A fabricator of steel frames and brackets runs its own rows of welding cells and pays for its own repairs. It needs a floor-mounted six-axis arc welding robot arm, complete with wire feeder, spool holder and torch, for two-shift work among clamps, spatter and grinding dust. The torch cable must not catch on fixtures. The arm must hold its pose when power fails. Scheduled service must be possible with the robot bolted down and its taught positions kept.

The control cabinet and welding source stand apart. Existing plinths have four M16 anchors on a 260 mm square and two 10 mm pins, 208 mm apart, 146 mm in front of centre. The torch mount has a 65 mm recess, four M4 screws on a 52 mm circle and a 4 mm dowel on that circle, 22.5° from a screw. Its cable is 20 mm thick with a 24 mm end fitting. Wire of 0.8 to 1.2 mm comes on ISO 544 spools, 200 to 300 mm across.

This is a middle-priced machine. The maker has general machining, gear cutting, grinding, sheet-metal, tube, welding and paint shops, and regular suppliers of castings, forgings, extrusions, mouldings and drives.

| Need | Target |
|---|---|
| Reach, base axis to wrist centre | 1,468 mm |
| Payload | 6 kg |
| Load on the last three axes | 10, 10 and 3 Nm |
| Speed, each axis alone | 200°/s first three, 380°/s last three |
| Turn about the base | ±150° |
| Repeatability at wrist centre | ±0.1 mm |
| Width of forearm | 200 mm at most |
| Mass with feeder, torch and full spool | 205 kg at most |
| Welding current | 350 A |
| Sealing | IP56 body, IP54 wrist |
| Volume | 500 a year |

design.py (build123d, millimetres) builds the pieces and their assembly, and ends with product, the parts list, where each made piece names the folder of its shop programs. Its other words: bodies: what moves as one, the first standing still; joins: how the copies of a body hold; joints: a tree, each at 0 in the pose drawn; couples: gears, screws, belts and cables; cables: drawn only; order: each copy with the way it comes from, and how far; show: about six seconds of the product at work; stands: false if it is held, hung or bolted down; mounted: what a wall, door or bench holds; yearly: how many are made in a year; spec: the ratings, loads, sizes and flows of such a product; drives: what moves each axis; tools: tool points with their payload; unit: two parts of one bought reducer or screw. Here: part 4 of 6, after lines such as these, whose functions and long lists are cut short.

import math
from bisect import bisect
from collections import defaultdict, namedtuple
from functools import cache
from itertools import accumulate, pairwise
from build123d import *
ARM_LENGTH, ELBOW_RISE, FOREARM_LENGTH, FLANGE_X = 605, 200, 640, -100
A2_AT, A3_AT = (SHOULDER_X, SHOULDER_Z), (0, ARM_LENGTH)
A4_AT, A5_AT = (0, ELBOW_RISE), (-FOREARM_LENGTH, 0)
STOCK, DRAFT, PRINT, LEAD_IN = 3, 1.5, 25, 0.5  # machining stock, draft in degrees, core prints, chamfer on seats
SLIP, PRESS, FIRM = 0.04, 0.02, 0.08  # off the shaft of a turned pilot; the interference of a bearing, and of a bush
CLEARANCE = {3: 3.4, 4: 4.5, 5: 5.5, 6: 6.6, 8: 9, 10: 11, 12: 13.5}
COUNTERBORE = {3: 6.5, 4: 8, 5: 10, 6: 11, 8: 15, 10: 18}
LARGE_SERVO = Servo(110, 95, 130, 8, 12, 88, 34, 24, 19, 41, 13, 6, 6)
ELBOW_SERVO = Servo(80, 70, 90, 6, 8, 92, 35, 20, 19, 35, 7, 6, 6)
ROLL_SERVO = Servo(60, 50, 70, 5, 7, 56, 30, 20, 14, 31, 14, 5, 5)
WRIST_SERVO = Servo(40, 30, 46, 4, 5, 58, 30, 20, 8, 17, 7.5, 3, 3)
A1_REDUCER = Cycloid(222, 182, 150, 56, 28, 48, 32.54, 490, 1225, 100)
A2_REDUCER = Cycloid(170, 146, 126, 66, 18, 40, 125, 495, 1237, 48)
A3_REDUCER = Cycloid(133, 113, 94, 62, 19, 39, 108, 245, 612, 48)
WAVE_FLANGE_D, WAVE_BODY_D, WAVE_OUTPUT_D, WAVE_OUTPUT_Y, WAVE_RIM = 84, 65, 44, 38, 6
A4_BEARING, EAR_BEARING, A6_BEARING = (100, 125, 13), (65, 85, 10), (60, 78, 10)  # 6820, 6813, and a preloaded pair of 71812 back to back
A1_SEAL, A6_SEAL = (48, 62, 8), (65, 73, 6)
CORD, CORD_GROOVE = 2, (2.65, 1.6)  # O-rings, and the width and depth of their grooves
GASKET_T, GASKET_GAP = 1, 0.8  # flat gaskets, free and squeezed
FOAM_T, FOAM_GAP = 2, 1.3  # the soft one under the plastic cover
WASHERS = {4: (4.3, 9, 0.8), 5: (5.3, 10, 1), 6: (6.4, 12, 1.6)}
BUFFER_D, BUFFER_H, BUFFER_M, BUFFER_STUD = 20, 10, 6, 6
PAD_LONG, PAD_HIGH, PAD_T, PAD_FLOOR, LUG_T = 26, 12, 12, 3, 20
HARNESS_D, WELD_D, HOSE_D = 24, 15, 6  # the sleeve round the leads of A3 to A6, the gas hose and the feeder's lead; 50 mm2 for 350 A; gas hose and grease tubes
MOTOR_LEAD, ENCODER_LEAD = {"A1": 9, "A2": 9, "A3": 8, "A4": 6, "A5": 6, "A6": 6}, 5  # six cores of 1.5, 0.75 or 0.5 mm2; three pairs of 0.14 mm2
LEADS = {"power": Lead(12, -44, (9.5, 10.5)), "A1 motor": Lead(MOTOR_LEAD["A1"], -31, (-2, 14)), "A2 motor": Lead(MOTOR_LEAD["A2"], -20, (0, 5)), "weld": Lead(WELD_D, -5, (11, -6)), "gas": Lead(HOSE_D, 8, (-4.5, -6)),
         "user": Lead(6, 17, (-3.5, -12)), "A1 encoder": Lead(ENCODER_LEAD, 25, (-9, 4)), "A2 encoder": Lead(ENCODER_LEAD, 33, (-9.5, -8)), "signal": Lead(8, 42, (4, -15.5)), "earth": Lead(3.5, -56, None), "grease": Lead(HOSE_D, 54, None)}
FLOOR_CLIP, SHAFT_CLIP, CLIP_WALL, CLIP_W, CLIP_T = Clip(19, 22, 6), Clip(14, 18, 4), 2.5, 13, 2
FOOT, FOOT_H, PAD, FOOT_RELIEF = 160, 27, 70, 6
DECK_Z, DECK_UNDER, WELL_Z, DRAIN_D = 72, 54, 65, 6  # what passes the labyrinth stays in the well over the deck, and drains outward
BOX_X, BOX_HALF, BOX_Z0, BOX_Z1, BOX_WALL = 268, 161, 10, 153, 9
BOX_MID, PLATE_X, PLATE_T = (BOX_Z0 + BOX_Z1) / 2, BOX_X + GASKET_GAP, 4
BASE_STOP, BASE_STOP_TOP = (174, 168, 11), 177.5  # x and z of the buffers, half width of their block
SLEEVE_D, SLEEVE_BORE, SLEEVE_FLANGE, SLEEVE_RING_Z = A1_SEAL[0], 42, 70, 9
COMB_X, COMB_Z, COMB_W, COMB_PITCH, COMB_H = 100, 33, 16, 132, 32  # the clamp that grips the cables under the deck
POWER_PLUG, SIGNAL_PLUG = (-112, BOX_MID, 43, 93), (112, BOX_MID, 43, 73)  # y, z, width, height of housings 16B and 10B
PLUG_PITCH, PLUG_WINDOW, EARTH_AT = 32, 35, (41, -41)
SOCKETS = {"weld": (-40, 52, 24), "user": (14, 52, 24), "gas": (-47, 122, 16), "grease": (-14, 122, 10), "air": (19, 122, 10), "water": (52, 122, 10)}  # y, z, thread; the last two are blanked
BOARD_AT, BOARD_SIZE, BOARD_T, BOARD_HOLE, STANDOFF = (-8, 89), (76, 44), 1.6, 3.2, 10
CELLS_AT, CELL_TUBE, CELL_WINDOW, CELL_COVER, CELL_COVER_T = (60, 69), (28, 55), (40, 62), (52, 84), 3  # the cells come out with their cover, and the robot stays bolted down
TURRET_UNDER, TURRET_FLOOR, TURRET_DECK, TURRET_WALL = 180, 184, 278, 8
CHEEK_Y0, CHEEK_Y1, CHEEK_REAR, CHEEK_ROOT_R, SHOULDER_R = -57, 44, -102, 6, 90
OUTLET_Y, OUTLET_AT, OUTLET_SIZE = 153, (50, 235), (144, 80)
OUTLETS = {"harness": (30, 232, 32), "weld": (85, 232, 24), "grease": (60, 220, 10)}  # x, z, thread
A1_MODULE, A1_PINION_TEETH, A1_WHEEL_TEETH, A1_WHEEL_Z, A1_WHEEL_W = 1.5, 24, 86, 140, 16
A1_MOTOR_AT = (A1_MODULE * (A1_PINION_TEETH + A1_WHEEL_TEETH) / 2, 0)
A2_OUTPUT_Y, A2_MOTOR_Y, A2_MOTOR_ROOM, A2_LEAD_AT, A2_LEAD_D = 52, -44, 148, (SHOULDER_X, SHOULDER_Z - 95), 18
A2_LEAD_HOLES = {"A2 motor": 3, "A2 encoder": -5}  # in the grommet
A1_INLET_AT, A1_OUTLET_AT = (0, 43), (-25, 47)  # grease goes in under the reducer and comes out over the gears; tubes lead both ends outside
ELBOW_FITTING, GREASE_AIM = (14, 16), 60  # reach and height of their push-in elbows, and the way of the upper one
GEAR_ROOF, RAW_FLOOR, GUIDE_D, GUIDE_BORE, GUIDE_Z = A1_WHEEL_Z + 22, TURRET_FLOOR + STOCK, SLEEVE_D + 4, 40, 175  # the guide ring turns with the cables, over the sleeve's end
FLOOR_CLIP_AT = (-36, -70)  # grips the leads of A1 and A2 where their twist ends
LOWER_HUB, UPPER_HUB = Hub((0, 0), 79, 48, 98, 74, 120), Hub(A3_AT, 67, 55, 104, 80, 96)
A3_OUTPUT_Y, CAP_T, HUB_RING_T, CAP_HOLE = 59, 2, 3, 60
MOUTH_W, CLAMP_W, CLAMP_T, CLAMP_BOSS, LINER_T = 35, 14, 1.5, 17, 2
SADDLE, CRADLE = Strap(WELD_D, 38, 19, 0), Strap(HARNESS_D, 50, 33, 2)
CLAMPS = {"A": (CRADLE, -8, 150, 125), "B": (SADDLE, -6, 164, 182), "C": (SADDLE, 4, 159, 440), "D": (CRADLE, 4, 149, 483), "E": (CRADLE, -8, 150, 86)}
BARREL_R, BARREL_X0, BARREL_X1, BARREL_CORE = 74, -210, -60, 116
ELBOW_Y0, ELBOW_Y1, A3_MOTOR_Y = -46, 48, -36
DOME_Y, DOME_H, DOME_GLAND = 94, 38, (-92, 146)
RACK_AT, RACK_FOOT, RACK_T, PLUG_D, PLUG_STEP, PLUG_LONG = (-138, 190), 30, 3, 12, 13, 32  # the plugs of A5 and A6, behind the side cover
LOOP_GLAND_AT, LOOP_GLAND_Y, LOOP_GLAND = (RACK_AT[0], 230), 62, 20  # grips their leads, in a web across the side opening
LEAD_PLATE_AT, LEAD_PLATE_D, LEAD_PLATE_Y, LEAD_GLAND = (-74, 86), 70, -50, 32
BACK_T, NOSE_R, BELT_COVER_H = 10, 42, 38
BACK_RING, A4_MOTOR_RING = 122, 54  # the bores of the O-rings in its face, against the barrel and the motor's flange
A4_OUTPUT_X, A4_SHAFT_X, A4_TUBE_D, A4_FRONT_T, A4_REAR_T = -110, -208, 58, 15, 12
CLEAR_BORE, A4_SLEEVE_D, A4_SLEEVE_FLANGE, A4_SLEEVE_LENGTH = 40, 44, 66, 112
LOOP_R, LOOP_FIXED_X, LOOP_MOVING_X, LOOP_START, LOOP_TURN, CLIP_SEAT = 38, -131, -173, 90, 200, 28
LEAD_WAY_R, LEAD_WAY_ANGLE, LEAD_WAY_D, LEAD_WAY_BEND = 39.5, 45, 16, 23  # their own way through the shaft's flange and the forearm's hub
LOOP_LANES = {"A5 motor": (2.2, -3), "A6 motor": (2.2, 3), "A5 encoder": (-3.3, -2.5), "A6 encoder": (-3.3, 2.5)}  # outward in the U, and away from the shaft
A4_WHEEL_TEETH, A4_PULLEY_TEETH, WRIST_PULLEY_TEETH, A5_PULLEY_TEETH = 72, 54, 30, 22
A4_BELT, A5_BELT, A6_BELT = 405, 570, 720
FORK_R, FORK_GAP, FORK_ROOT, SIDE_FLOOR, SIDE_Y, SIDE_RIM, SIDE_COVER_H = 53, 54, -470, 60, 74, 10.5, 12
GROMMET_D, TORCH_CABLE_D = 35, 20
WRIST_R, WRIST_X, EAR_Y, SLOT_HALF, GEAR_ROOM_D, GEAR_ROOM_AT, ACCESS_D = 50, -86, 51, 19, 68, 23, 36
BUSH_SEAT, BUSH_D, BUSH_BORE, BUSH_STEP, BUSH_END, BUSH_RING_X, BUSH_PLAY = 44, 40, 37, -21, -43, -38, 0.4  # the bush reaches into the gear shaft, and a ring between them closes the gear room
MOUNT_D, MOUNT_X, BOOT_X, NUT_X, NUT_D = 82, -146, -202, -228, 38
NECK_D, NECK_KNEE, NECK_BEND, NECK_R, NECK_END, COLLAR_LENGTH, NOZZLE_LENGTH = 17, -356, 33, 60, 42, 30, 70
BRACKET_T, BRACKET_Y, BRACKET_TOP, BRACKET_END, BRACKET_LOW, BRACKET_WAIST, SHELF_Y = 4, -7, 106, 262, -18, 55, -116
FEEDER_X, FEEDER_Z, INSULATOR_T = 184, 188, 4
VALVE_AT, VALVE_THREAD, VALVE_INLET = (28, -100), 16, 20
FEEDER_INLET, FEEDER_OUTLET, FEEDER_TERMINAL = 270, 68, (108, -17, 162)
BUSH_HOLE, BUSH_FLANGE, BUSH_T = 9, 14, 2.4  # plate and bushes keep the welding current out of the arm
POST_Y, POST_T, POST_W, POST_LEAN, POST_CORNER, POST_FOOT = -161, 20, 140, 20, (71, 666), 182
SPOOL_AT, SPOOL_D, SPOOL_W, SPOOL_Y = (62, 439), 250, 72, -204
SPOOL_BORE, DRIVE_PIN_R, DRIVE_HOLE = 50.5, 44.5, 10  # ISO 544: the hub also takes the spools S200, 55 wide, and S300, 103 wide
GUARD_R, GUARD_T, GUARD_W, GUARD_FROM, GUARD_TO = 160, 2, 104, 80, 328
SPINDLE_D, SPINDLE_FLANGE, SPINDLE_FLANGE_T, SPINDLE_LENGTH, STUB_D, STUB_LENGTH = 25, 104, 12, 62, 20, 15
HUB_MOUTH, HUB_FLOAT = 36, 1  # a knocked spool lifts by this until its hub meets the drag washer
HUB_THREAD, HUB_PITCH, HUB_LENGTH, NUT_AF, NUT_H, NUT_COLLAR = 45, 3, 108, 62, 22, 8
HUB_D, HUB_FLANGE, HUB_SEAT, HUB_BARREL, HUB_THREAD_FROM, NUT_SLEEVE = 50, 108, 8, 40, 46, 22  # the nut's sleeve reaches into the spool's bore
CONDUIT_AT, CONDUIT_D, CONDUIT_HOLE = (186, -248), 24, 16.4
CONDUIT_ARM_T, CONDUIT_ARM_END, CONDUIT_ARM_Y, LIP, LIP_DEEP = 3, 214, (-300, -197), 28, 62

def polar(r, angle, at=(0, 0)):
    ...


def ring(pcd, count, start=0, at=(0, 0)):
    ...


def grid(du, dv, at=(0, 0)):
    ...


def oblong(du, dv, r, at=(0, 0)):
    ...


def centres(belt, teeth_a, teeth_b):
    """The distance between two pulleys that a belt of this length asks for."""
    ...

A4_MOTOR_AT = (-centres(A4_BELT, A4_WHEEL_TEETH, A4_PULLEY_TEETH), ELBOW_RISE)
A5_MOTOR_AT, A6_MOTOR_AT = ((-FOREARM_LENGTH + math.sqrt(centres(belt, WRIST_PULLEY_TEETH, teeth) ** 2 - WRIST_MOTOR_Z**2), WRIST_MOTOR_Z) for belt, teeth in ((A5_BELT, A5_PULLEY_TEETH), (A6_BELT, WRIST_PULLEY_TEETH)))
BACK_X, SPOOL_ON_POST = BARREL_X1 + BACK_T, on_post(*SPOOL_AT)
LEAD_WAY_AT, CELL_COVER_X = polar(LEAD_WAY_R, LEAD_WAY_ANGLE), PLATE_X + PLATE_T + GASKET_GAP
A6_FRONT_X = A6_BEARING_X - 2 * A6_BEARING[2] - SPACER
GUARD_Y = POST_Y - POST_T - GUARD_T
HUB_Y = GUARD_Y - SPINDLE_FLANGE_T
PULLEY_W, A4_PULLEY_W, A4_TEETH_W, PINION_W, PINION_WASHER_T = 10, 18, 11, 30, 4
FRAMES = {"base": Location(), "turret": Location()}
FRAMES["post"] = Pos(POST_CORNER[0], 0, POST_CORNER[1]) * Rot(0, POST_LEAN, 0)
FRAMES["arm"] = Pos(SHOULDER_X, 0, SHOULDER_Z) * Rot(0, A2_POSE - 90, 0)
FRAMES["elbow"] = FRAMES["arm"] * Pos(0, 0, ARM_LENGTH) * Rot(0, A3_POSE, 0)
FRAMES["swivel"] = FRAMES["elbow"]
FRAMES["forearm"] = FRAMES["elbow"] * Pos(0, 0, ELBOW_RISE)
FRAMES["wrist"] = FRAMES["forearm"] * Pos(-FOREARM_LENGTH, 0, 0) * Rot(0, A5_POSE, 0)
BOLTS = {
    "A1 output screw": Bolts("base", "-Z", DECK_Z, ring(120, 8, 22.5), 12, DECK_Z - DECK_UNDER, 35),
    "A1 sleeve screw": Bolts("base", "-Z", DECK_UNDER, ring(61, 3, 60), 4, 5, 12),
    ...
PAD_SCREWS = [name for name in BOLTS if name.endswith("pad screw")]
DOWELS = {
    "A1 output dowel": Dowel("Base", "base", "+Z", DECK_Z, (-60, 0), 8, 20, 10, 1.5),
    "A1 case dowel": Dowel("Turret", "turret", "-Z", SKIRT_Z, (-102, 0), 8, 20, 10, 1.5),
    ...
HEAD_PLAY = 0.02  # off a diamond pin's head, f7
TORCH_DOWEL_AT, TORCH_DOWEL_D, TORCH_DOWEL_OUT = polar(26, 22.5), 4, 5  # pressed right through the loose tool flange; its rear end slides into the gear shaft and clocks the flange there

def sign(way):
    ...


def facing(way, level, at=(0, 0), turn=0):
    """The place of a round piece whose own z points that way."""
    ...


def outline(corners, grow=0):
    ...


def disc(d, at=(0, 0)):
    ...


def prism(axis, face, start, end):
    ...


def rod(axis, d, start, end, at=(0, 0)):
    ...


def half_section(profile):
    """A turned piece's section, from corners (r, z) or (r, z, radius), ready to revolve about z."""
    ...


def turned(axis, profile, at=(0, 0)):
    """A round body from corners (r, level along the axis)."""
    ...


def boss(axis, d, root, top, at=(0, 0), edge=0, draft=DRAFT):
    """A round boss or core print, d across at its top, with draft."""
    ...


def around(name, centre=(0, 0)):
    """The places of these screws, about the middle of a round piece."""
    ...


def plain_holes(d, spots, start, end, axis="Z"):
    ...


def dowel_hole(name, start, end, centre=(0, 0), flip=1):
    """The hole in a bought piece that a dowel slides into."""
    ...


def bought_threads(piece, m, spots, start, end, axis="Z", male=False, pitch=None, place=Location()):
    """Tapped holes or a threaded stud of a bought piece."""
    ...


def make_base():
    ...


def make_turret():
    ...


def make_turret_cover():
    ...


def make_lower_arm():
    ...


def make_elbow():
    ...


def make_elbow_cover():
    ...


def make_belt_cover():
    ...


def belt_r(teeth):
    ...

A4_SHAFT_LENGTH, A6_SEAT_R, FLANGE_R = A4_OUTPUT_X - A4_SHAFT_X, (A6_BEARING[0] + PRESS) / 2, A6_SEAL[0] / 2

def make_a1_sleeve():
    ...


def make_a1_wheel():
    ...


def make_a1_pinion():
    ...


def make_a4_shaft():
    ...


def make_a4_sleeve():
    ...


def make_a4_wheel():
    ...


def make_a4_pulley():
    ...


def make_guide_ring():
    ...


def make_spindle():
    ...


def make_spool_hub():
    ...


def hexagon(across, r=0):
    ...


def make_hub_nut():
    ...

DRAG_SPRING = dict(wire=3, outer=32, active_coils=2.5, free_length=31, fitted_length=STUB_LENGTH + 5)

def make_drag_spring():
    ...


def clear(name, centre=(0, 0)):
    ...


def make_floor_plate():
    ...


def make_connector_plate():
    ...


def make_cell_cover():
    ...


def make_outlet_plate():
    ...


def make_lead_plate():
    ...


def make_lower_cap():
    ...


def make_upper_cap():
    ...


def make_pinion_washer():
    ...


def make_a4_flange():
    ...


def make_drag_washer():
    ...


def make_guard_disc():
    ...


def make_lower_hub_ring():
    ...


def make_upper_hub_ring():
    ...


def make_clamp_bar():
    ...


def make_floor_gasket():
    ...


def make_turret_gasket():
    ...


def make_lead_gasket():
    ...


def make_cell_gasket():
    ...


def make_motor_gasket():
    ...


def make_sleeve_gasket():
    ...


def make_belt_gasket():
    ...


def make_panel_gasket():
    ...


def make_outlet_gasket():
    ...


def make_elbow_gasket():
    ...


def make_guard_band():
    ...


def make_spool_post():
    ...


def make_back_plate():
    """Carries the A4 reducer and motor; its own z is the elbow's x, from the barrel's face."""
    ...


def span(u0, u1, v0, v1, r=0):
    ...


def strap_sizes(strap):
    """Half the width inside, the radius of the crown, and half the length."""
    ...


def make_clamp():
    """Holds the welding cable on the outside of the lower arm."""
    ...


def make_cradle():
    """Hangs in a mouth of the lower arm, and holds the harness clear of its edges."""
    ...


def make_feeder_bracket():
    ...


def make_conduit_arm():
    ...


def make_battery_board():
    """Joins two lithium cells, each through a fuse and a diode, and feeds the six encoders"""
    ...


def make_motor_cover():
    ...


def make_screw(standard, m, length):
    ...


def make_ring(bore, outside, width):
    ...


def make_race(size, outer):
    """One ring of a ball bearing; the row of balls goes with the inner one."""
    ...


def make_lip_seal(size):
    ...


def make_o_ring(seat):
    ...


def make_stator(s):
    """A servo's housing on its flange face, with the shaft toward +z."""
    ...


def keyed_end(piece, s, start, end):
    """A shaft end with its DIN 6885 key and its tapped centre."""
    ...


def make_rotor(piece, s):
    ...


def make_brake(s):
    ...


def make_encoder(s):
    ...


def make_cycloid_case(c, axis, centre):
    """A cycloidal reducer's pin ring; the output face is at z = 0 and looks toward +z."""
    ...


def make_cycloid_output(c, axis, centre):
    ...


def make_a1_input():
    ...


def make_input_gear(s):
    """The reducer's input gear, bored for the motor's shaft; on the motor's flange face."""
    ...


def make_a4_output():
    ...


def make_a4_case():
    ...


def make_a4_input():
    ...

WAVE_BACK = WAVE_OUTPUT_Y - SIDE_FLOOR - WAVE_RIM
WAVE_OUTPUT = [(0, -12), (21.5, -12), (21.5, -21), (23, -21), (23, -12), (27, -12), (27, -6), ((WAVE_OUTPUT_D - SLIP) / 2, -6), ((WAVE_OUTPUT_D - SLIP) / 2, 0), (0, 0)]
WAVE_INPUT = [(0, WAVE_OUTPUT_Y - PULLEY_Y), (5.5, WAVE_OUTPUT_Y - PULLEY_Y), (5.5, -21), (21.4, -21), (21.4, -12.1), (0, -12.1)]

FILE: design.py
@cache
def make_wave_case():
    """A flat strain-wave unit for A5 and A6; the output face is at z = 0."""
    r, rim = WAVE_BODY_D / 2, WAVE_BACK + WAVE_RIM
    with BuildPart() as part:
        revolve(half_section([(0, WAVE_BACK), (WAVE_FLANGE_D / 2, WAVE_BACK), (WAVE_FLANGE_D / 2, rim), (r - 0.005, rim), (r - 0.005, -3.5), (r - LEAD_IN, -3), (0, -3)]), Axis.Z)
        room = [(0, WAVE_BACK), (5.53, WAVE_BACK), (5.53, -21.03), (23.03, -21.03), (23.03, -12.03), (27.03, -12.03), (27.03, -5.97), (WAVE_OUTPUT_D / 2 + 0.01, -5.97), (WAVE_OUTPUT_D / 2 + 0.01, 0), (0, 0)]
        revolve(half_section(room), Axis.Z, mode=Mode.SUBTRACT)
        plain_holes(*clear("A5 case screw", A5_AT), WAVE_BACK, rim)
    return part.part


@cache
def make_wave_output():
    with BuildPart() as part:
        revolve(half_section(WAVE_OUTPUT), Axis.Z)
        bought_threads("Wrist reducer output", 4, around("A5 output screw"), 0, -10)
        dowel_hole("A5 output dowel", -6, 0)
    return part.part


@cache
def make_wave_input():
    """On the same face as a wrist motor, so that one pulley fits both."""
    s = WRIST_SERVO
    with BuildPart() as part:
        revolve(half_section([(u, WAVE_OUTPUT_Y - SIDE_FLOOR - v) for u, v in WAVE_INPUT][::-1]), Axis.Z)
        keyed_end("Wrist reducer input", s, s.seat, s.reach)
    return part.part


@cache
def make_belt(length, teeth_a, teeth_b, width):
    def loop(grow):
        ra, rb, apart = belt_r(teeth_a) + grow, belt_r(teeth_b) + grow, centres(length, teeth_a, teeth_b)
        a = math.degrees(math.acos((ra - rb) / apart))
        p, q = [polar(ra, t) for t in (a, 180, -a)], [polar(rb, t, (apart, 0)) for t in (-a, 0, a)]
        return Wire([Edge.make_three_point_arc(*p), Edge.make_line(p[2], q[0]), Edge.make_three_point_arc(*q), Edge.make_line(q[2], p[0])])
    with BuildPart() as part:
        extrude(Face(loop(1.3), [loop(0)]), width, dir=(0, 0, 1))
    return part.part


@cache
def make_buffer():
    with BuildPart() as part:
        revolve(half_section([(0, 0), (BUFFER_D / 2, 0), (BUFFER_D / 2, BUFFER_H, 2), (0, BUFFER_H)]), Axis.Z)
        bought_threads("Buffer", BUFFER_M, [(0, 0)], 0, -BUFFER_STUD, male=True)
    return part.part


@cache
def make_stop_pad():
    with BuildPart() as part:
        extrude(outline(oblong(PAD_HIGH, PAD_LONG, 1)), PAD_T, dir=(0, 0, 1))
        plain_holes(CLEARANCE[4], [(0, 0)], 0, PAD_T)
        plain_holes(COUNTERBORE[4], [(0, 0)], PAD_FLOOR, PAD_T)
    return part.part


@cache
def make_grease_elbow():
    """Its tube leaves along +x."""
    with BuildPart() as part:
        extrude(outline(hexagon(10)), 5, dir=(0, 0, 1))
        add([rod("Z", 9, 5, ELBOW_FITTING[1] + 5), rod("X", 10, 0, ELBOW_FITTING[0], (0, ELBOW_FITTING[1]))])
        bought_threads("Grease elbow", 6, [(0, 0)], 0, -6, male=True)
        add([rod("Z", 3, -6, ELBOW_FITTING[1] + 2), rod("X", 3, 0, ELBOW_FITTING[0], (0, ELBOW_FITTING[1]))], mode=Mode.SUBTRACT)
    return part.part


@cache
def make_grease_nipple():
    with BuildPart() as part:
        extrude(outline(hexagon(8)), 4, dir=(0, 0, 1))
        revolve(half_section([(0, 4), (2.4, 4), (2.4, 7), (3.25, 9), (2, 11), (0, 11)]), Axis.Z)
        bought_threads("Grease nipple", 6, [(0, 0)], 0, -6, male=True)
        plain_holes(2, [(0, 0)], -6, 11)
    return part.part


@cache
def make_lever_plug(size, screws):
    """A rectangular bulkhead connector with two locking levers, on the plate's face."""
    y, z, w, h = size
    with BuildPart() as part:
        extrude(outline(oblong(w, h + 20, 4)), 5, dir=(0, 0, 1))
        extrude(outline(oblong(w, h, 4)), 28, dir=(0, 0, 1))
        add(prism("Z", outline(oblong(w - 6, h - 8, 2)), 18, 28), mode=Mode.SUBTRACT)
        extrude(outline(oblong(PLUG_WINDOW - 2, h - 13, 2)), 12, dir=(0, 0, -1))
        add([rod("Z", 2.5, 18, 25, (dx, 8 * k)) for dx in (-6, 6) for k in range(-int(h / 20) + 1, int(h / 20))])
        for s in (-1, 1):
            lever = [(s * (h / 2 - 26), 10, 4), (s * (h / 2 - 12), 10, 4), (s * (h / 2 - 1), 42, 3), (s * (h / 2 - 18), 42, 3)]
            add(prism("X", outline(lever[::s]), -w / 2 - 3, w / 2 + 3) - prism("X", span(-h, h, 0, 36), -w / 2, w / 2))
        plain_holes(*clear(screws, (y, z)), 0, 5)
    return part.part


@cache
def make_socket(piece, m, d, high, bore, through=False, flange=0):
    """A round bulkhead fitting, on the face of its wall."""
    with BuildPart() as part:
        extrude(disc(flange) if flange else outline(hexagon(m + 5, 1)), 3 if flange else 5, dir=(0, 0, 1))
        revolve(half_section([(0, 0), (d / 2, 0), (d / 2, high, 1.5), (0, high)]), Axis.Z)
        bought_threads(piece, m, [(0, 0)], 0, -11, male=True)
        plain_holes(bore, [(0, 0)], -11 if through else 6, high)
    return part.part


def angle_body(d, bore):
    """A right-angle housing whose cable leaves along +x; with a bore, the leads pass through it."""
    revolve(half_section([(0, 0), (d / 2 + 1, 0), (d / 2 + 1, d + 3, 6), (0, d + 3)]), Axis.Z)
    add(rod("X", d - 1, 0, d + 4, (0, d / 2 + 1)))
    if bore:
        add([rod("Z", bore + 2, -11, d - 3), rod("X", bore, 0, d + 4, (0, d / 2 + 1))], mode=Mode.SUBTRACT)


@cache
def make_angle_plug(piece, m, d):
    with BuildPart() as part:
        bought_threads(piece, m, [(0, 0)], 0, -11, male=True)
        angle_body(d, 0)
    return part.part


HARNESS_FITTING, WELD_FITTING, SWIVEL_T = (OUTLETS["harness"][2], 36, HARNESS_D), (OUTLETS["weld"][2], 31), 4
HARNESS_LEAN = 45  # the fitting on the turret points out from its plate, so that the shoulder's loop winds up in a wide helix


@cache
def make_harness_fitting():
    """Its spout leans out from +x."""
    m, d, bore = HARNESS_FITTING
    knee, room = d / 2 + 1, bore / 2 + 1
    spout = Pos(0, 0, knee) * Rot(0, 90 - HARNESS_LEAN, 0)
    with BuildPart() as part:
        bought_threads("Harness fitting", m, [(0, 0)], 0, -11, male=True)
        revolve(half_section([(0, 0), (knee, 0), (knee, 2 * knee, knee - 1), (0, 2 * knee)]), Axis.Z)
        add(spout * rod("Z", d - 1, 0, d + 4))
        add([turned("Z", [(0, -11), (room, -11), (room, knee + room, room - 1), (0, knee + room)]), spout * rod("Z", bore, 0, d + 4)], mode=Mode.SUBTRACT)
    return part.part


def swivel_neck(gap=0):
    return [(15 + gap, 0), (15 + gap, 3 - gap), (16.5 + gap, 3 - gap), (16.5 + gap, 5 + gap), (0, 5 + gap)]


@cache
def make_swivel_socket():
    """The fixed half of the harness's fitting on the elbow; its own z starts under the half that turns."""
    m, d, bore = HARNESS_FITTING
    with BuildPart() as part:
        revolve(half_section([(0, -SWIVEL_T), (d / 2 + 1, -SWIVEL_T), (d / 2 + 1, -0.05), (15, -0.05), *swivel_neck()[1:]]), Axis.Z)
        bought_threads("Swivel socket", m, [(0, 0)], -SWIVEL_T, -SWIVEL_T - 11, male=True)
        plain_holes(bore + 2, [(0, 0)], -SWIVEL_T - 11, 5)
    return part.part


@cache
def make_swivel_elbow():
    with BuildPart() as part:
        angle_body(*HARNESS_FITTING[1:])
        revolve(half_section([(0, 0), *swivel_neck(0.05)]), Axis.Z, mode=Mode.SUBTRACT)
    return part.part


@cache
def make_comb():
    with BuildPart() as part:
        add(prism("Z", outline(oblong(COMB_W, COMB_PITCH + COMB_W, COMB_W / 2, (COMB_X, 0))), DECK_UNDER - COMB_H, DECK_UNDER))
        for lead in LEADS.values():
            plain_holes(lead.d, [(lead.y, COMB_Z)], COMB_X - COMB_W, COMB_X + COMB_W, "X")
        plain_holes(*clear("Comb screw"), DECK_UNDER - COMB_H, DECK_UNDER)
    return part.part


def clip_height(clip):
    """The middle of a P-clip's eye over its seat."""
    return clip.bore / 2 + CLIP_WALL + 0.2


@cache
def make_clip(clip):
    """Its leads run along y, and its screw lies on -x."""
    eye = (0, clip_height(clip))
    with BuildPart() as part:
        add(prism("Z", span(-clip.tab - 6, 0, -CLIP_W / 2, CLIP_W / 2), 0, CLIP_T))
        add(rod("Y", clip.bore + 2 * CLIP_WALL, -CLIP_W / 2, CLIP_W / 2, eye))
        plain_holes(clip.bore, [eye], -CLIP_W, CLIP_W, "Y")
        plain_holes(CLEARANCE[clip.m], [(-clip.tab, 0)], 0, CLIP_T)
    return part.part


@cache
def make_liner(strap):
    """The slit rubber insert of a clamp; it is squeezed by 0.2 all round, and stands out beyond both edges."""
    leg, crown, _ = strap_sizes(strap)
    with BuildPart() as part:
        add(prism("Y", outline([(-leg, 0, 2), (leg, 0, 2), (leg, strap.high, crown), (-leg, strap.high, crown)], 0.2), -CLAMP_W / 2 - 2, CLAMP_W / 2 + 2))
        plain_holes(strap.cable, [(0, strap.high - leg)], -CLAMP_W, CLAMP_W, "Y")
    return part.part


@cache
def make_plug_rack():
    """Four keyed round plugs, mated, in their holder; they lie along y."""
    middle, size = (0, RACK_T), 2 * PLUG_STEP + 2
    with BuildPart() as part:
        extrude(span(-RACK_FOOT - 6, -PLUG_STEP, -size / 2, size / 2, 3), RACK_T, dir=(0, 0, 1))
        add(prism("Y", outline(oblong(size, size, 3, middle)), -6, 6))
        add([rod("Y", PLUG_D, -PLUG_LONG / 2, PLUG_LONG / 2, at) for at in grid(PLUG_STEP, PLUG_STEP, middle)])
        plain_holes(*clear("Plug rack screw", RACK_AT), 0, RACK_T)
    return part.part


@cache
def make_lock_nut(m):
    with BuildPart() as part:
        extrude(outline(hexagon(m + 5)), 5, dir=(0, 0, 1))
        bought_threads(f"Lock nut M{m}", m, [(0, 0)], 0, 5)
    return part.part


@cache
def make_standoff():
    with BuildPart() as part:
        extrude(outline(hexagon(5.5)), STANDOFF, dir=(0, 0, 1))
        bought_threads("Standoff", 3, [(0, 0)], 0, -PLATE_T, male=True)
        bought_threads("Standoff", 3, [(0, 0)], STANDOFF, 3)
    return part.part


@cache
def make_cell_holder():
    """Two capped tubes, each for one C cell."""
    with BuildPart() as part:
        extrude(outline(oblong(CELL_WINDOW[0] - 4, CELL_WINDOW[1] - 4, 4)), 3, dir=(0, 0, 1))
        add([rod("Z", CELL_TUBE[0], 3, CELL_TUBE[1], at) for at in ring(CELL_TUBE[0] + 0.4, 2, 90)])
        plain_holes(*clear("Cell holder screw", CELLS_AT), 0, 3)
    return part.part


@cache
def make_grommet(hole, grip, barb=False):
    """Holds by its barb behind a wall, or by its squeeze in a bore; its membrane closes round the torch cable."""
    r, lip = hole / 2, TORCH_CABLE_D / 2
    with BuildPart() as part:
        revolve(half_section([(lip, -2), (r + 3, -2), (r + 3, 0), (r + 0.2, 0), (r + 0.2, grip), *[(r + 1, grip)] * barb, (r - 1, grip + 3), (r - 2.7, grip + 3), (r - 2.7, -0.8), (lip, -0.8)]), Axis.Z)
    return part.part


@cache
def make_lead_grommet(hole, *leads):
    """leads: the size and place of each."""
    r = hole / 2
    with BuildPart() as part:
        revolve(half_section([(0, -5), (r + 0.2, -5), (r + 0.2, 0), (r + 0.7, 0), (r + 0.7, 1.5), (0, 1.5)]), Axis.Z)
        for d, place in leads:
            plain_holes(d, [place], -5, 1.5)
    return part.part


def lead_d(name):
    axis, kind = name.split()
    return MOTOR_LEAD[axis] if kind == "motor" else ENCODER_LEAD


@cache
def make_wrist_grommet():
    """Lines the wrist bush, where the torch cable bears as A5 bends"""
    r, bore = BUSH_BORE / 2, BUSH_BORE / 2 - 2
    with BuildPart() as part:
        revolve(half_section([(bore, BUSH_END + 1), (r - 0.6, BUSH_END + 1), (r + 0.05, BUSH_END + 3), (r + 0.05, BUSH_STEP), (r + 1.3, BUSH_STEP), (r + 1.3, -SLOT_HALF), (bore, -SLOT_HALF, 3)]), Axis.Z)
    return part.part


@cache
def make_cap_plug():
    """Covers the grease nipple in a hub; holds by its barb."""
    r = CAP_HOLE / 2
    with BuildPart() as part:
        revolve(half_section([(0, 0), (r - 1.5, 0), (r - 1.5, -CAP_T - 3), (r - 0.6, -CAP_T - 3), (r + 0.6, -CAP_T), (r, -CAP_T), (r, 0), (r + 2.5, 0), (r + 2.5, 1.5, 1), (0, 1.5)]), Axis.Z)
    return part.part


@cache
def make_end_cap(d, high):
    with BuildPart() as part:
        revolve(half_section([(0, 0), (d / 2 + 0.35, 0), (d / 2 + 0.35, high), (d / 2 - 2, high), (d / 2 - 2, 1.5), (0, 1.5)]), Axis.Z)
    return part.part


@cache
def make_feeder_bush():
    with BuildPart() as part:
        revolve(half_section([(3.1, 0.2 - BRACKET_T), (BUSH_HOLE / 2 - 0.2, 0.2 - BRACKET_T), (BUSH_HOLE / 2 - 0.2, 0), (BUSH_FLANGE / 2, 0), (BUSH_FLANGE / 2, BUSH_T), (3.1, BUSH_T)]), Axis.Z)
    return part.part


@cache
def make_dowel(d, length):
    with BuildPart() as part:
        revolve(half_section([(0, 0), (d / 2 - 0.4, 0), (d / 2, 0.4), (d / 2, length - 0.4), (d / 2 - 0.4, length), (0, length)]), Axis.Z)
    return part.part


@cache
def make_diamond_pin(d, length, shank, land):
    """A round shank that is pressed in, and a head that is relieved to two lands on y."""
    foot, r = (shank + PRESS) / 2, (d - HEAD_PLAY) / 2
    flanks = [(-d / 3, 0, 0), (-land / 2, -r, 0), (land / 2, -r, 0), (d / 3, 0, 0), (land / 2, r, 0), (-land / 2, r, 0)]
    with BuildPart() as part:
        revolve(half_section([(0, 0), (foot - 0.4, 0), (foot, 0.4), (foot, length / 2), (r, length / 2), (r, length - 1), (r - 0.5, length), (0, length)]), Axis.Z)
        add(prism("Z", disc(2 * d) - outline(flanks), length / 2, length), mode=Mode.SUBTRACT)
    return part.part


@cache
def make_spool():
    r, bore = SPOOL_D / 2, SPOOL_BORE / 2
    with BuildPart() as part:
        revolve(half_section([(bore, 0), (r, 0, 1), (r, 4, 1), (r - 2, 4), (r - 2, SPOOL_W - 4), (r, SPOOL_W - 4, 1), (r, SPOOL_W, 1), (bore, SPOOL_W)]), Axis.Z)
        plain_holes(DRIVE_HOLE, [(DRIVE_PIN_R, 0)], 0, 16)
    return part.part


FEEDER_FOOT = BRACKET_TOP + INSULATOR_T
FEED_ROLLS, KNOB_SPOTS, KNOB_SEAT = BOLTS["Feed roll screw"].spots, [(FEEDER_X + dx, 3) for dx in (-62, 62)], ELBOW_RISE + 18


@cache
def make_feeder_frame():
    x, z = FEEDER_X, ELBOW_RISE
    with BuildPart() as part:
        add(prism("Z", outline(oblong(132, 84, 5, (x, -18))), FEEDER_FOOT, FEEDER_FOOT + 8))
        add(prism("Y", outline(oblong(96, 30, 0, (x, FEEDER_FOOT + 22))), -20, -8))
        add(prism("Y", outline([(x - 68, z - 66, 20), (x + 68, z - 66, 20), (x + 68, z + 56, 52), (x - 68, z + 56, 52)]), -20, -8))
        for s in (-1, 1):
            add(prism("Y", outline(oblong(26, 56, 6, (x + s * 56, z - 10))), -8, 14))
            add(rod("Y", 30, -8, 4, (x + s * 50, z - 50)))
            add(rod("X", 20, x + s * 60, x + s * 80, (0, z)))
            add(prism("Y", outline([(x + s * 54 + du, FEEDER_FOOT + dv, r) for du, dv, r in ((-12, 7, 0), (12, 7, 0), (0, 28, 5))]) - disc(5, (x + s * 54, FEEDER_FOOT + 14)), 14, 24))
        add([rod("X", 28, x + 72, FEEDER_INLET, (0, z)), rod("X", 24, FEEDER_OUTLET, x - 78, (0, z))])  # the conduit's nut and the torch connector
        add(prism("X", outline(oblong(14, 20, 2, FEEDER_TERMINAL[1:])), FEEDER_TERMINAL[0], x - 66))
        add([rod("Y", 10 - SLIP, -8, 8, at) for at in FEED_ROLLS] + [rod("Y", 22, -8, 2, (x, z - 46))])
        plain_holes(*clear("Feeder motor screw"), -20, -8, "Y")
        bought_threads("Feeder frame", 4, FEED_ROLLS, 8, -3, "Y")
        bought_threads("Feeder frame", 6, KNOB_SPOTS, KNOB_SEAT, KNOB_SEAT - 8)
        plain_holes(3, [(0, z)], FEEDER_OUTLET, FEEDER_INLET, "X")
        bought_threads("Feeder frame", 6, around("Feeder screw"), FEEDER_FOOT, FEEDER_FOOT + 8)
    return part.part


@cache
def make_feeder_motor():
    with BuildPart() as part:
        add(turned("Y", [(0, -100), (64, -100, 5), (64, -84), (70, -84, 2), (70, -64, 3), (54, -64), (54, -42), (60, -42, 3), (60, -20), (0, -20)], (FEEDER_X, FEEDER_Z)))
        add([boss("Y", 8, -99, -103, (FEEDER_X + dx, FEEDER_Z), edge=1.5) for dx in (-30, 30)])
        bought_threads("Feeder motor", 5, around("Feeder motor screw"), -20, -31, "Y")
    return part.part


@cache
def make_feed_roll():
    with BuildPart() as part:
        revolve(half_section([(5, -8), (17, -8), (17, -1), (16.2, 0), (17, 1), (17, 10), (2.25, 10), (2.25, 8), (5, 8)]), Axis.Z)
    return part.part


@cache
def make_pressure_knob():
    with BuildPart() as part:
        revolve(half_section([(0, 0), (4, 0), (4, 26), (7, 28), (9, 66, 2), (0, 66)]), Axis.Z)
        bought_threads("Pressure knob", 6, [(0, 0)], 0, -7, male=True)
    return part.part


@cache
def make_gas_valve():
    """Its inlet passes through the shelf, and a lock nut holds it there."""
    with BuildPart() as part:
        extrude(outline(oblong(24, 28, 2)), 24, dir=(0, 0, 1))
        add(prism("Z", outline(oblong(26, 30, 4)), 24, 58))
        add([rod("Z", 12, 58, 64), rod("Y", 10, 0, 26, (0, 17)), rod("Z", 10, -VALVE_INLET, 0)])
        bought_threads("Gas valve", VALVE_THREAD, [(0, 0)], 0, -11, male=True)
        add([rod("Y", 5, 0, 26, (0, 17)), rod("Z", 5, -VALVE_INLET, 21)], mode=Mode.SUBTRACT)
    return part.part


def boot_line(grow):
    return [(MOUNT_D / 2 - 6 + grow, MOUNT_X), (MOUNT_D / 2 - 8 + grow, MOUNT_X - 14), (NUT_D / 2 - 2 + grow, BOOT_X)]


@cache
def make_torch_mount():
    """The collision mount; like the other torch parts, its z is the wrist's x."""
    r, seat = MOUNT_D / 2, FLANGE_X - BOLTS["Torch screw"].grip
    with BuildPart() as part:
        revolve(half_section([(NECK_D / 2, BOOT_X), *boot_line(0)[::-1], (r, MOUNT_X, 2), (r, MOUNT_X + 9), (r - 1.5, MOUNT_X + 10), (r - 1.5, FLANGE_X + 2, 1), (FLANGE_R, FLANGE_X + 2), (FLANGE_R, FLANGE_X), (14, FLANGE_X), (14, MOUNT_X + 10), (2, MOUNT_X + 10), (2, BOOT_X + 10), (NECK_D / 2, BOOT_X + 10)]), Axis.Z)
        revolve(half_section(grid(2, 1.5, (r - 1.5, FLANGE_X - 18))), Axis.Z, mode=Mode.SUBTRACT)  # the seam between its flange and its housing
        bought_threads("Collision mount", 30, [(0, 0)], BOOT_X, BOOT_X - 16, male=True)
        plain_holes(NECK_D, [(0, 0)], BOOT_X - 16, BOOT_X)
        plain_holes(*clear("Torch screw"), seat, FLANGE_X)
        plain_holes(COUNTERBORE[4], around("Torch screw"), BOOT_X, seat)
        plain_holes(TORCH_DOWEL_D + 0.05, [TORCH_DOWEL_AT], FLANGE_X - TORCH_DOWEL_OUT - 2, FLANGE_X)
        add([boss("Z", 6, MOUNT_X + 6, MOUNT_X - 4, at, edge=1) for at in ring(MOUNT_D + 1, 4, 0)])
    return part.part


@cache
def make_boot():
    with BuildPart() as part:
        revolve(half_section(boot_line(2.5)[::-1] + boot_line(0)), Axis.Z)
    return part.part


@cache
def make_neck_nut():
    with BuildPart() as part:
        revolve(half_section([(NECK_D / 2 + 0.1, NUT_X - 6), (13, NUT_X - 6), (13, NUT_X), (NUT_D / 2 + 2, NUT_X, 1), (NUT_D / 2 + 2, NUT_X + 5), (NUT_D / 2, NUT_X + 6), (NUT_D / 2, BOOT_X - 0.5), (12, BOOT_X - 0.5), (12, BOOT_X - 21), (NECK_D / 2 + 0.1, BOOT_X - 21)]), Axis.Z)
        bought_threads("Neck nut", 30, [(0, 0)], BOOT_X - 0.5, BOOT_X - 18)
    return part.part


NECK_TIP, TIP_SEAT = Pos(0, 0, NECK_KNEE) * Rot(180 - NECK_BEND, 0, 0) * Pos(0, 0, NECK_END), COLLAR_LENGTH + 42

@cache
def make_torch_neck():
    with BuildPart() as part:
        with BuildLine() as way:
            FilletPolyline((0, 0, BOOT_X + 10), (0, 0, NECK_KNEE), NECK_TIP.position, radius=NECK_R)
        sweep(Plane.XY.offset(BOOT_X + 10) * (disc(NECK_D - SLIP) - disc(5)), way.line)
        add(make_ring(NECK_D - 1, 23, 5).moved(Pos(0, 0, BOOT_X - 21)))
        add(NECK_TIP * Pos(0, 0, -16) * make_ring(NECK_D - 1, NECK_D + 1, 16))  # the insulator behind the diffuser
        bought_threads("Torch neck", 12, [(0, 0)], 0, 10, male=True, pitch=1, place=NECK_TIP)
        add(NECK_TIP * rod("Z", 5, 0, 10), mode=Mode.SUBTRACT)
    return part.part


@cache
def make_diffuser():
    with BuildPart() as part:
        revolve(half_section([(2.5, 0), (9, 0), (10, 2), (10, COLLAR_LENGTH), (5, COLLAR_LENGTH), (5, TIP_SEAT), (2.5, TIP_SEAT)]), Axis.Z)
        bought_threads("Gas diffuser", 15, [(0, 0)], COLLAR_LENGTH, COLLAR_LENGTH + 12, male=True, pitch=1)
        plain_holes(5, [(0, 0)], 0, TIP_SEAT)
        bought_threads("Gas diffuser", 12, [(0, 0)], 0, 12, pitch=1)
        bought_threads("Gas diffuser", 6, [(0, 0)], TIP_SEAT, TIP_SEAT - 10)
        for axis in "XY":
            plain_holes(2.5, [(0, TIP_SEAT - 18)], -6, 6, axis)
    return part.part


@cache
def make_nozzle():
    with BuildPart() as part:
        revolve(half_section([(7.5, 0), (9.5, 0), (9.5, NOZZLE_LENGTH - 20), (8, NOZZLE_LENGTH), (6.8, NOZZLE_LENGTH), (7.5, NOZZLE_LENGTH - 20)]), Axis.Z)
        bought_threads("Gas nozzle", 15, [(0, 0)], 0, 14, pitch=1)
    return part.part


@cache
def make_contact_tip():
    with BuildPart() as part:
        revolve(half_section([(0.7, 0), (4, 0), (4, 18), (2.2, 27), (0.7, 27)]), Axis.Z)
        bought_threads("Contact tip", 6, [(0, 0)], 0, -8, male=True)
        plain_holes(1.4, [(0, 0)], -8, 0)
    return part.part


# ---------------------------------------------------------------- Assembly

def at(frame, way, level, place=(0, 0), turn=0):
    return FRAMES[frame] * facing(way, level, place, turn)


def screws(name):
    b = BOLTS[name]
    return [at(b.frame, b.way, b.level + sign(b.way) * b.grip, place) * make_screw(b.standard, b.m, b.length) for place in b.spots]


def dowel(name):
    p = DOWELS[name]
    return at(p.frame, p.way, p.level - sign(p.way) * p.length / 2, p.spot) * (make_diamond_pin(p.d, p.length, p.shank, p.land) if p.land else make_dowel(p.d, p.length))


def washers(name):
    b = BOLTS[name]
    return [at(b.frame, b.way, b.level + sign(b.way) * (b.grip - WASHERS[b.m][2]), place) * make_ring(*WASHERS[b.m]) for place in b.spots]


A1_MOTOR, A2_MOTOR = at("turret", "-Z", TURRET_FLOOR, A1_MOTOR_AT, 180), at("turret", "+Y", A2_MOTOR_Y, A2_AT)
A1_ROTOR = A1_MOTOR * Rot(0, 0, 180 / A1_PINION_TEETH)
A3_MOTOR, A4_MOTOR = at("elbow", "+Y", A3_MOTOR_Y, turn=180), at("elbow", "+X", BARREL_X1, A4_MOTOR_AT, 270)
WRIST_MOTORS = [at("forearm", "+Y", SIDE_FLOOR, A5_MOTOR_AT, 180), at("forearm", "-Y", -SIDE_FLOOR, A6_MOTOR_AT)]
WAVE_INPUTS = [at("forearm", "+Y", SIDE_FLOOR, A5_AT), at("forearm", "-Y", -SIDE_FLOOR, A5_AT)]
WAVE_UNITS = [at("forearm", "-Y", WAVE_OUTPUT_Y, A5_AT), at("forearm", "+Y", -WAVE_OUTPUT_Y, A5_AT)]
WAVE_OUTPUTS = [at("wrist", "-Y", WAVE_OUTPUT_Y), at("wrist", "+Y", -WAVE_OUTPUT_Y)]
WRIST_SHAFTS = [WRIST_MOTORS[0], WAVE_INPUTS[0], WRIST_MOTORS[1], WAVE_INPUTS[1]]
A1_UNIT, A2_UNIT, A3_UNIT = at("base", "-Z", DECK_Z), at("turret", "+Y", A2_OUTPUT_Y, A2_AT), at("elbow", "+Y", A3_OUTPUT_Y)
A2_OUTPUT, A4_UNIT, A6_LINE = at("arm", "+Y", A2_OUTPUT_Y), at("forearm", "-X", A4_OUTPUT_X), at("wrist", "+X", 0)
PANEL, HUB = PLATE_X + PLATE_T, at("post", "-Y", HUB_Y - 1, SPOOL_ON_POST)
SQUEEZE, IN_FACE = (GASKET_T - GASKET_GAP) / 2, Pos(0, 0, CORD / 2 - CORD_GROOVE[1])
A3_OUTPUT, LEAD_PLATE_BACK = at("arm", "+Y", A3_OUTPUT_Y, A3_AT), LEAD_PLATE_Y - GASKET_GAP
FLIP, TORCH_TIP = Rot(180, 0, 0), A6_LINE * NECK_TIP
OUTLET_FACE, OUTLET_AIM, DOME_AIM = OUTLET_Y + GASKET_GAP + PLATE_T, (140, 133), 295
SWIVEL_Y, SLEEVE_X = DOME_Y + DOME_H + SWIVEL_T, BACK_X + BELT_COVER_H + GASKET_GAP
SWIVEL = at("elbow", "+Y", SWIVEL_Y, DOME_GLAND, -DOME_AIM)
BASE_BUFFERS = [at("base", way, sign(way) * BASE_STOP[2], BASE_STOP[:2]) for way in ("+Y", "-Y")]
PAD_SEATS = [at("arm", b.way, b.level, b.spots[0]) for b in map(BOLTS.get, PAD_SCREWS)]
SADDLES = [at("arm", "+Y", y, (x, z)) for strap, x, y, z in CLAMPS.values() if strap is SADDLE]
CRADLES = [at("arm", "-Y", y + CLAMP_T, (x, z)) for strap, x, y, z in CLAMPS.values() if strap is CRADLE]
TORCH_DOWEL_LENGTH = A6_FRONT_X - FLANGE_X + 2 * TORCH_DOWEL_OUT

if __name__ == "__main__":
    assembly = Compound(children=[
        Location() * make_base(),  # Base-1
        at("base", "-Z", FOOT_RELIEF + SQUEEZE) * make_floor_gasket(),  # Floor gasket-1
        at("base", "-Z", FOOT_RELIEF - GASKET_GAP) * make_floor_plate(),  # Floor plate-1
        at("base", "-Z", DECK_UNDER, A1_INLET_AT) * make_grease_elbow(),  # Grease elbow-1
        Location() * make_comb(),  # Cable comb-1
        at("base", "+Z", DECK_UNDER) * make_a1_sleeve(),  # A1 sleeve-1
        at("base", "+Z", DECK_UNDER + SLEEVE_RING_Z) * make_o_ring(SLEEVE_D),  # Sleeve ring-1
        *washers("Earth screw"),  # Earth lug
        at("base", "+X", BOX_X - SQUEEZE) * make_panel_gasket(),  # Panel gasket-1
        at("base", "+X", PLATE_X) * make_connector_plate(),  # Connector plate-1
        at("base", "+X", PANEL, POWER_PLUG[:2]) * make_lever_plug(POWER_PLUG, "Power plug screw"),  # Power plug-1
        at("base", "+X", PANEL, SIGNAL_PLUG[:2]) * make_lever_plug(SIGNAL_PLUG, "Signal plug screw"),  # Signal plug-1
        at("base", "+X", PANEL, SOCKETS["weld"][:2]) * make_socket("Welding socket", 24, 28, 30, 13),  # Welding socket-1
        at("base", "+X", PANEL, SOCKETS["user"][:2]) * make_socket("User socket", 24, 26, 20, 20),  # User socket-1
        at("base", "+X", PANEL, SOCKETS["gas"][:2]) * make_socket("Gas coupling", 16, 14, 24, 6, True),  # Gas coupling-1
        *[at("base", "-X", PLATE_X, SOCKETS[k][:2]) * make_lock_nut(24) for k in ("weld", "user")],  # Lock nut M24
        at("base", "-X", PLATE_X, SOCKETS["gas"][:2]) * make_lock_nut(16),  # Lock nut M16-1
        at("base", "+X", PANEL, SOCKETS["grease"][:2]) * make_socket("Grease inlet", 10, 7, 16, 2, True),  # Grease inlet-1
        *[at("base", "+X", PANEL, SOCKETS[k][:2]) * make_socket("Blanking plug", 10, 12, 8, 6) for k in ("air", "water")],  # Blanking plug
        *[at("base", "-X", PLATE_X, SOCKETS[k][:2]) * make_lock_nut(10) for k in ("grease", "air", "water")],  # Lock nut M10
        *[at("base", "-X", PLATE_X, place) * make_standoff() for place in BOLTS["Board screw"].spots],  # Standoff
        at("base", "-X", PLATE_X - STANDOFF, BOARD_AT) * make_battery_board(),  # Battery board-1
        at("base", "+X", PANEL - SQUEEZE) * make_cell_gasket(),  # Cell gasket-1
        at("base", "+X", CELL_COVER_X) * make_cell_cover(),  # Cell cover-1
        at("base", "-X", CELL_COVER_X, CELLS_AT) * make_cell_holder(),  # Cell holder-1
        *[place * make_buffer() for place in BASE_BUFFERS],  # Buffer
        A1_UNIT * make_cycloid_output(A1_REDUCER, "A1", (0, 0)),  # A1 reducer output-1
        A1_UNIT * make_cycloid_case(A1_REDUCER, "A1", (0, 0)),  # A1 reducer case-1
        A1_UNIT * make_a1_input(),  # A1 reducer input-1
        A1_UNIT * Pos(0, 0, -A1_REDUCER.rim_to - 4) * make_o_ring(A1_REDUCER.body),  # A1 case ring-1
        A1_UNIT * IN_FACE * make_o_ring(A1_REDUCER.ring),  # A1 output ring-1
        at("turret", "+Z", A1_WHEEL_Z) * make_a1_wheel(),  # A1 wheel-1
        Location() * make_turret(),  # Turret-1
        at("turret", "-Z", GEAR_ROOF + A1_SEAL[2]) * make_lip_seal(A1_SEAL),  # A1 seal-1
        at("turret", "+Z", GUIDE_Z) * make_guide_ring(),  # Guide ring-1
        at("turret", "+Z", RAW_FLOOR, A1_OUTLET_AT, GREASE_AIM) * make_grease_elbow(),  # Grease elbow-2
        at("turret", "+Z", RAW_FLOOR, FLOOR_CLIP_AT, -90) * make_clip(FLOOR_CLIP),  # Cable clip-1
        at("turret", "-Y", CHEEK_Y0, A2_LEAD_AT) * make_lead_grommet(A2_LEAD_D, *((lead_d(name), (x, 0)) for name, x in A2_LEAD_HOLES.items())),  # Lead grommet-1
        *[place * make_stator(LARGE_SERVO) for place in (A1_MOTOR, A2_MOTOR)],  # Large servo stator
        *[place * make_rotor("Large servo rotor", LARGE_SERVO) for place in (A1_ROTOR, A2_MOTOR)],  # Large servo rotor
        *[place * make_brake(LARGE_SERVO) for place in (A1_MOTOR, A2_MOTOR * Rot(0, 0, 90))],  # Large servo brake
        *[place * make_encoder(LARGE_SERVO) for place in (A1_MOTOR, A2_MOTOR * Rot(0, 0, 90))],  # Large servo encoder
        *[place * Pos(0, 0, 2.6) * make_o_ring(LARGE_SERVO.pilot) for place in (A1_MOTOR, A2_MOTOR)],  # Large servo ring
        A1_ROTOR * Pos(0, 0, LARGE_SERVO.seat) * make_a1_pinion(),  # A1 pinion-1
        A1_MOTOR * Pos(0, 0, LARGE_SERVO.seat + PINION_W) * make_pinion_washer(),  # Pinion washer-1
        at("turret", "+Z", TURRET_DECK - SQUEEZE) * make_turret_gasket(),  # Turret gasket-1
        Location() * make_turret_cover(),  # Turret cover-1
        at("turret", "-Y", OUTLET_Y + GASKET_GAP + SQUEEZE) * make_outlet_gasket(),  # Outlet gasket-1
        at("turret", "-Y", OUTLET_FACE) * make_outlet_plate(),  # Outlet plate-1
        at("turret", "+Y", OUTLET_FACE, OUTLETS["harness"][:2], -OUTLET_AIM[0]) * make_harness_fitting(),  # Harness fitting-1
        at("turret", "+Y", OUTLET_FACE, OUTLETS["weld"][:2], -OUTLET_AIM[1]) * make_angle_plug("Welding plug", *WELD_FITTING),  # Welding plug-1
        at("turret", "+Y", OUTLET_FACE, OUTLETS["grease"][:2]) * make_socket("Grease outlet", 10, 12, 12, 5, True),  # Grease outlet-1
        at("turret", "-Y", OUTLET_FACE - PLATE_T, OUTLETS["harness"][:2]) * make_lock_nut(32),  # Lock nut M32-1
        at("turret", "-Y", OUTLET_FACE - PLATE_T, OUTLETS["weld"][:2]) * make_lock_nut(24),  # Lock nut M24-3
        at("turret", "-Y", OUTLET_FACE - PLATE_T, OUTLETS["grease"][:2]) * make_lock_nut(10),  # Lock nut M10-4
        A2_UNIT * make_cycloid_case(A2_REDUCER, "A2", A2_AT),  # A2 reducer case-1
        A2_OUTPUT * make_cycloid_output(A2_REDUCER, "A2", (0, 0)),  # A2 reducer output-1
        A2_MOTOR * make_input_gear(LARGE_SERVO),  # A2 reducer input-1
        A2_UNIT * Pos(0, 0, -A2_REDUCER.rim_to - 4) * make_o_ring(A2_REDUCER.body),  # A2 case ring-1
        A2_OUTPUT * IN_FACE * make_o_ring(A2_REDUCER.ring),  # A2 output ring-1
        at("turret", "-Y", CHEEK_Y0 + (FOAM_T - FOAM_GAP) / 2, A2_AT) * make_motor_gasket(),  # Motor gasket-1
        at("turret", "-Y", CHEEK_Y0 - FOAM_GAP, A2_AT) * make_motor_cover(),  # Motor cover-1
        at("post", "-Y", POST_Y) * make_spool_post(),  # Spool post-1
        FRAMES["post"] * make_conduit_arm(),  # Conduit arm-1
        at("post", "+Z", CONDUIT_ARM_T, CONDUIT_AT) * make_socket("Conduit coupling", 16, 26, 16, 4, True, flange=40),  # Conduit coupling-1
        at("post", "-Z", 0, CONDUIT_AT) * make_lock_nut(16),  # Lock nut M16-2
        at("post", "-Y", POST_Y - POST_T, SPOOL_ON_POST) * make_guard_disc(),  # Guard disc-1
        at("post", "-Y", GUARD_Y, SPOOL_ON_POST, GUARD_FROM + POST_LEAN) * make_guard_band(),  # Guard band-1
        at("post", "-Y", GUARD_Y, SPOOL_ON_POST) * make_spindle(),  # Spindle-1
        at("post", "-Y", HUB_Y, SPOOL_ON_POST) * make_ring(SPINDLE_D + 1, 56, 1),  # Friction washer-1
        HUB * make_spool_hub(),  # Spool hub-1
        HUB * Pos(DRIVE_PIN_R, 0, 0.5) * make_dowel(8.04, 20),  # Drive pin-1
        HUB * Pos(0, 0, SPINDLE_LENGTH - 6) * make_drag_spring(),  # Drag spring-1
        HUB * Pos(0, 0, SPINDLE_LENGTH - 6 + DRAG_SPRING["fitted_length"]) * make_drag_washer(),  # Drag washer-1
        HUB * Pos(0, 0, HUB_SEAT) * make_spool(),  # Wire spool-1
        HUB * Pos(0, 0, HUB_SEAT + SPOOL_W) * Rot(0, 0, 50) * make_hub_nut(),  # Hub nut-1
        HUB * Pos(0, 0, HUB_LENGTH) * FLIP * make_end_cap(HUB_MOUTH, 8),  # Hub plug-1
        FRAMES["arm"] * make_lower_arm(),  # Lower arm-1
        *[at("arm", "+Y", hub.floor, hub.at) * make_grease_nipple() for hub in (LOWER_HUB, UPPER_HUB)],  # Grease nipple
        at("arm", "-Y", LOWER_HUB.outer + CAP_T) * make_lower_cap(),  # Lower cap-1
        at("arm", "-Y", UPPER_HUB.outer + CAP_T, A3_AT) * make_upper_cap(),  # Upper cap-1
        *[at("arm", "+Y", hub.outer + CAP_T, hub.at) * make_cap_plug() for hub in (LOWER_HUB, UPPER_HUB)],  # Cap plug
        *[place * make_clamp() for place in SADDLES],  # Clamp
        *[place * make_liner(SADDLE) for place in SADDLES],  # Clamp liner
        *[place * make_cradle() for place in CRADLES],  # Cradle
        *[place * make_liner(CRADLE) for place in CRADLES],  # Cradle liner
        *[place * FLIP * make_clamp_bar() for place in CRADLES],  # Clamp bar
        *[place * make_stop_pad() for place in PAD_SEATS],  # Stop pad
        at("arm", "+Y", LOWER_HUB.floor) * make_lower_hub_ring(),  # Lower hub ring-1
        at("arm", "+Y", UPPER_HUB.floor, A3_AT) * make_upper_hub_ring(),  # Upper hub ring-1
        A3_OUTPUT * IN_FACE * make_o_ring(A3_REDUCER.ring),  # A3 output ring-1
        A3_OUTPUT * make_cycloid_output(A3_REDUCER, "A3", A3_AT),  # A3 reducer output-1
        A3_UNIT * make_cycloid_case(A3_REDUCER, "A3", (0, 0)),  # A3 reducer case-1
        A3_MOTOR * make_input_gear(ELBOW_SERVO),  # A3 reducer input-1
        A3_UNIT * Pos(0, 0, -A3_REDUCER.rim_to - 4) * make_o_ring(A3_REDUCER.body),  # A3 case ring-1
        FRAMES["elbow"] * make_elbow(),  # Elbow-1
        A3_MOTOR * make_stator(ELBOW_SERVO),  # A3 servo stator-1
        A3_MOTOR * make_rotor("A3 servo rotor", ELBOW_SERVO),  # A3 servo rotor-1
        A3_MOTOR * make_brake(ELBOW_SERVO),  # A3 servo brake-1
        A3_MOTOR * make_encoder(ELBOW_SERVO),  # A3 servo encoder-1
        A3_MOTOR * Pos(0, 0, 2.6) * make_o_ring(ELBOW_SERVO.pilot),  # A3 servo ring-1
        at("elbow", "-Y", DOME_Y + GASKET_GAP + SQUEEZE) * make_elbow_gasket(),  # Elbow gasket-1
        FRAMES["elbow"] * make_elbow_cover(),  # Elbow cover-1
        SWIVEL * make_swivel_socket(),  # Swivel socket-1
        SWIVEL * make_swivel_elbow(),  # Swivel elbow-1
        at("elbow", "+Y", DOME_Y, RACK_AT) * make_plug_rack(),  # Plug rack-1
        at("elbow", "+Y", LOOP_GLAND_Y, LOOP_GLAND_AT) * make_socket("Loop gland", LOOP_GLAND, 22, 10, SHAFT_CLIP.bore, True),  # Loop gland-1
        at("elbow", "-Y", LEAD_PLATE_Y + SQUEEZE, LEAD_PLATE_AT) * make_lead_gasket(),  # Lead gasket-1
        at("elbow", "-Y", LEAD_PLATE_BACK, LEAD_PLATE_AT) * make_lead_plate(),  # Lead plate-1
        at("elbow", "-Y", LEAD_PLATE_BACK - CAP_T, LEAD_PLATE_AT) * make_socket("Lead gland", LEAD_GLAND, 34, 11, 22, True),  # Lead gland-1
        at("elbow", "+Y", LEAD_PLATE_BACK, LEAD_PLATE_AT) * make_lock_nut(LEAD_GLAND),  # Lock nut M32-2
        at("elbow", "+X", BARREL_X1) * make_back_plate(),  # Back plate-1
        at("elbow", "-X", BARREL_X1, A4_AT) * IN_FACE * make_o_ring(BACK_RING + 2 * CORD_GROOVE[1]),  # Barrel ring-1
        at("elbow", "-X", BARREL_X1, A4_MOTOR_AT) * IN_FACE * make_o_ring(A4_MOTOR_RING + 2 * CORD_GROOVE[1]),  # A4 servo ring-1
        A4_MOTOR * make_stator(ROLL_SERVO),  # A4 servo stator-1
        A4_MOTOR * make_rotor("A4 servo rotor", ROLL_SERVO),  # A4 servo rotor-1
        A4_MOTOR * make_brake(ROLL_SERVO),  # A4 servo brake-1
        A4_MOTOR * make_encoder(ROLL_SERVO),  # A4 servo encoder-1
        *washers("A4 motor screw"),  # A4 motor washer
        A4_MOTOR * Pos(0, 0, ROLL_SERVO.seat) * make_a4_pulley(),  # A4 pulley-1
        A4_MOTOR * Pos(0, 0, ROLL_SERVO.seat + A4_PULLEY_W) * make_a4_flange(),  # A4 flange-1
        at("elbow", "+X", BARREL_X1 + ROLL_SERVO.seat + 2, A4_AT) * make_a4_wheel(),  # A4 wheel-1
        at("elbow", "+X", BARREL_X1 + ROLL_SERVO.seat + A4_PULLEY_W - 10, A4_AT, 180) * make_belt(A4_BELT, A4_WHEEL_TEETH, A4_PULLEY_TEETH, 9),  # A4 belt-1
        at("elbow", "+X", BACK_X - SQUEEZE) * make_belt_gasket(),  # Belt gasket-1
        FRAMES["elbow"] * make_belt_cover(),  # Belt cover-1
        at("elbow", "+X", SLEEVE_X - GASKET_GAP - SQUEEZE, A4_AT) * make_sleeve_gasket(),  # Sleeve gasket-1
        at("elbow", "-X", SLEEVE_X, A4_AT) * make_a4_sleeve(),  # A4 sleeve-1
        at("elbow", "-X", SLEEVE_X + 4, A4_AT) * make_grommet(CLEAR_BORE, 18),  # Sleeve grommet-1
        A4_UNIT * make_a4_case(),  # A4 reducer case-1
        A4_UNIT * make_a4_output(),  # A4 reducer output-1
        A4_UNIT * make_a4_input(),  # A4 reducer input-1
        at("forearm", "+X", A4_SHAFT_X) * make_a4_shaft(),  # A4 shaft-1
        at("forearm", "+Z", CLIP_SEAT, (LOOP_MOVING_X, 0), 180) * make_clip(SHAFT_CLIP),  # Shaft clip-1
        at("forearm", "+X", A4_SHAFT_X + A4_FRONT_T, LEAD_WAY_AT, LEAD_WAY_ANGLE) * make_lead_grommet(LEAD_WAY_D, *((lead_d(name), lane[::-1]) for name, lane in LOOP_LANES.items())),  # Shaft grommet-1
        at("forearm", "+X", A4_SHAFT_X) * make_race(A4_BEARING, False),  # A4 bearing inner-1
        at("forearm", "+X", A4_SHAFT_X) * make_race(A4_BEARING, True),  # A4 bearing outer-1
        FRAMES["elbow"] * make_feeder_bracket(),  # Feeder bracket-1
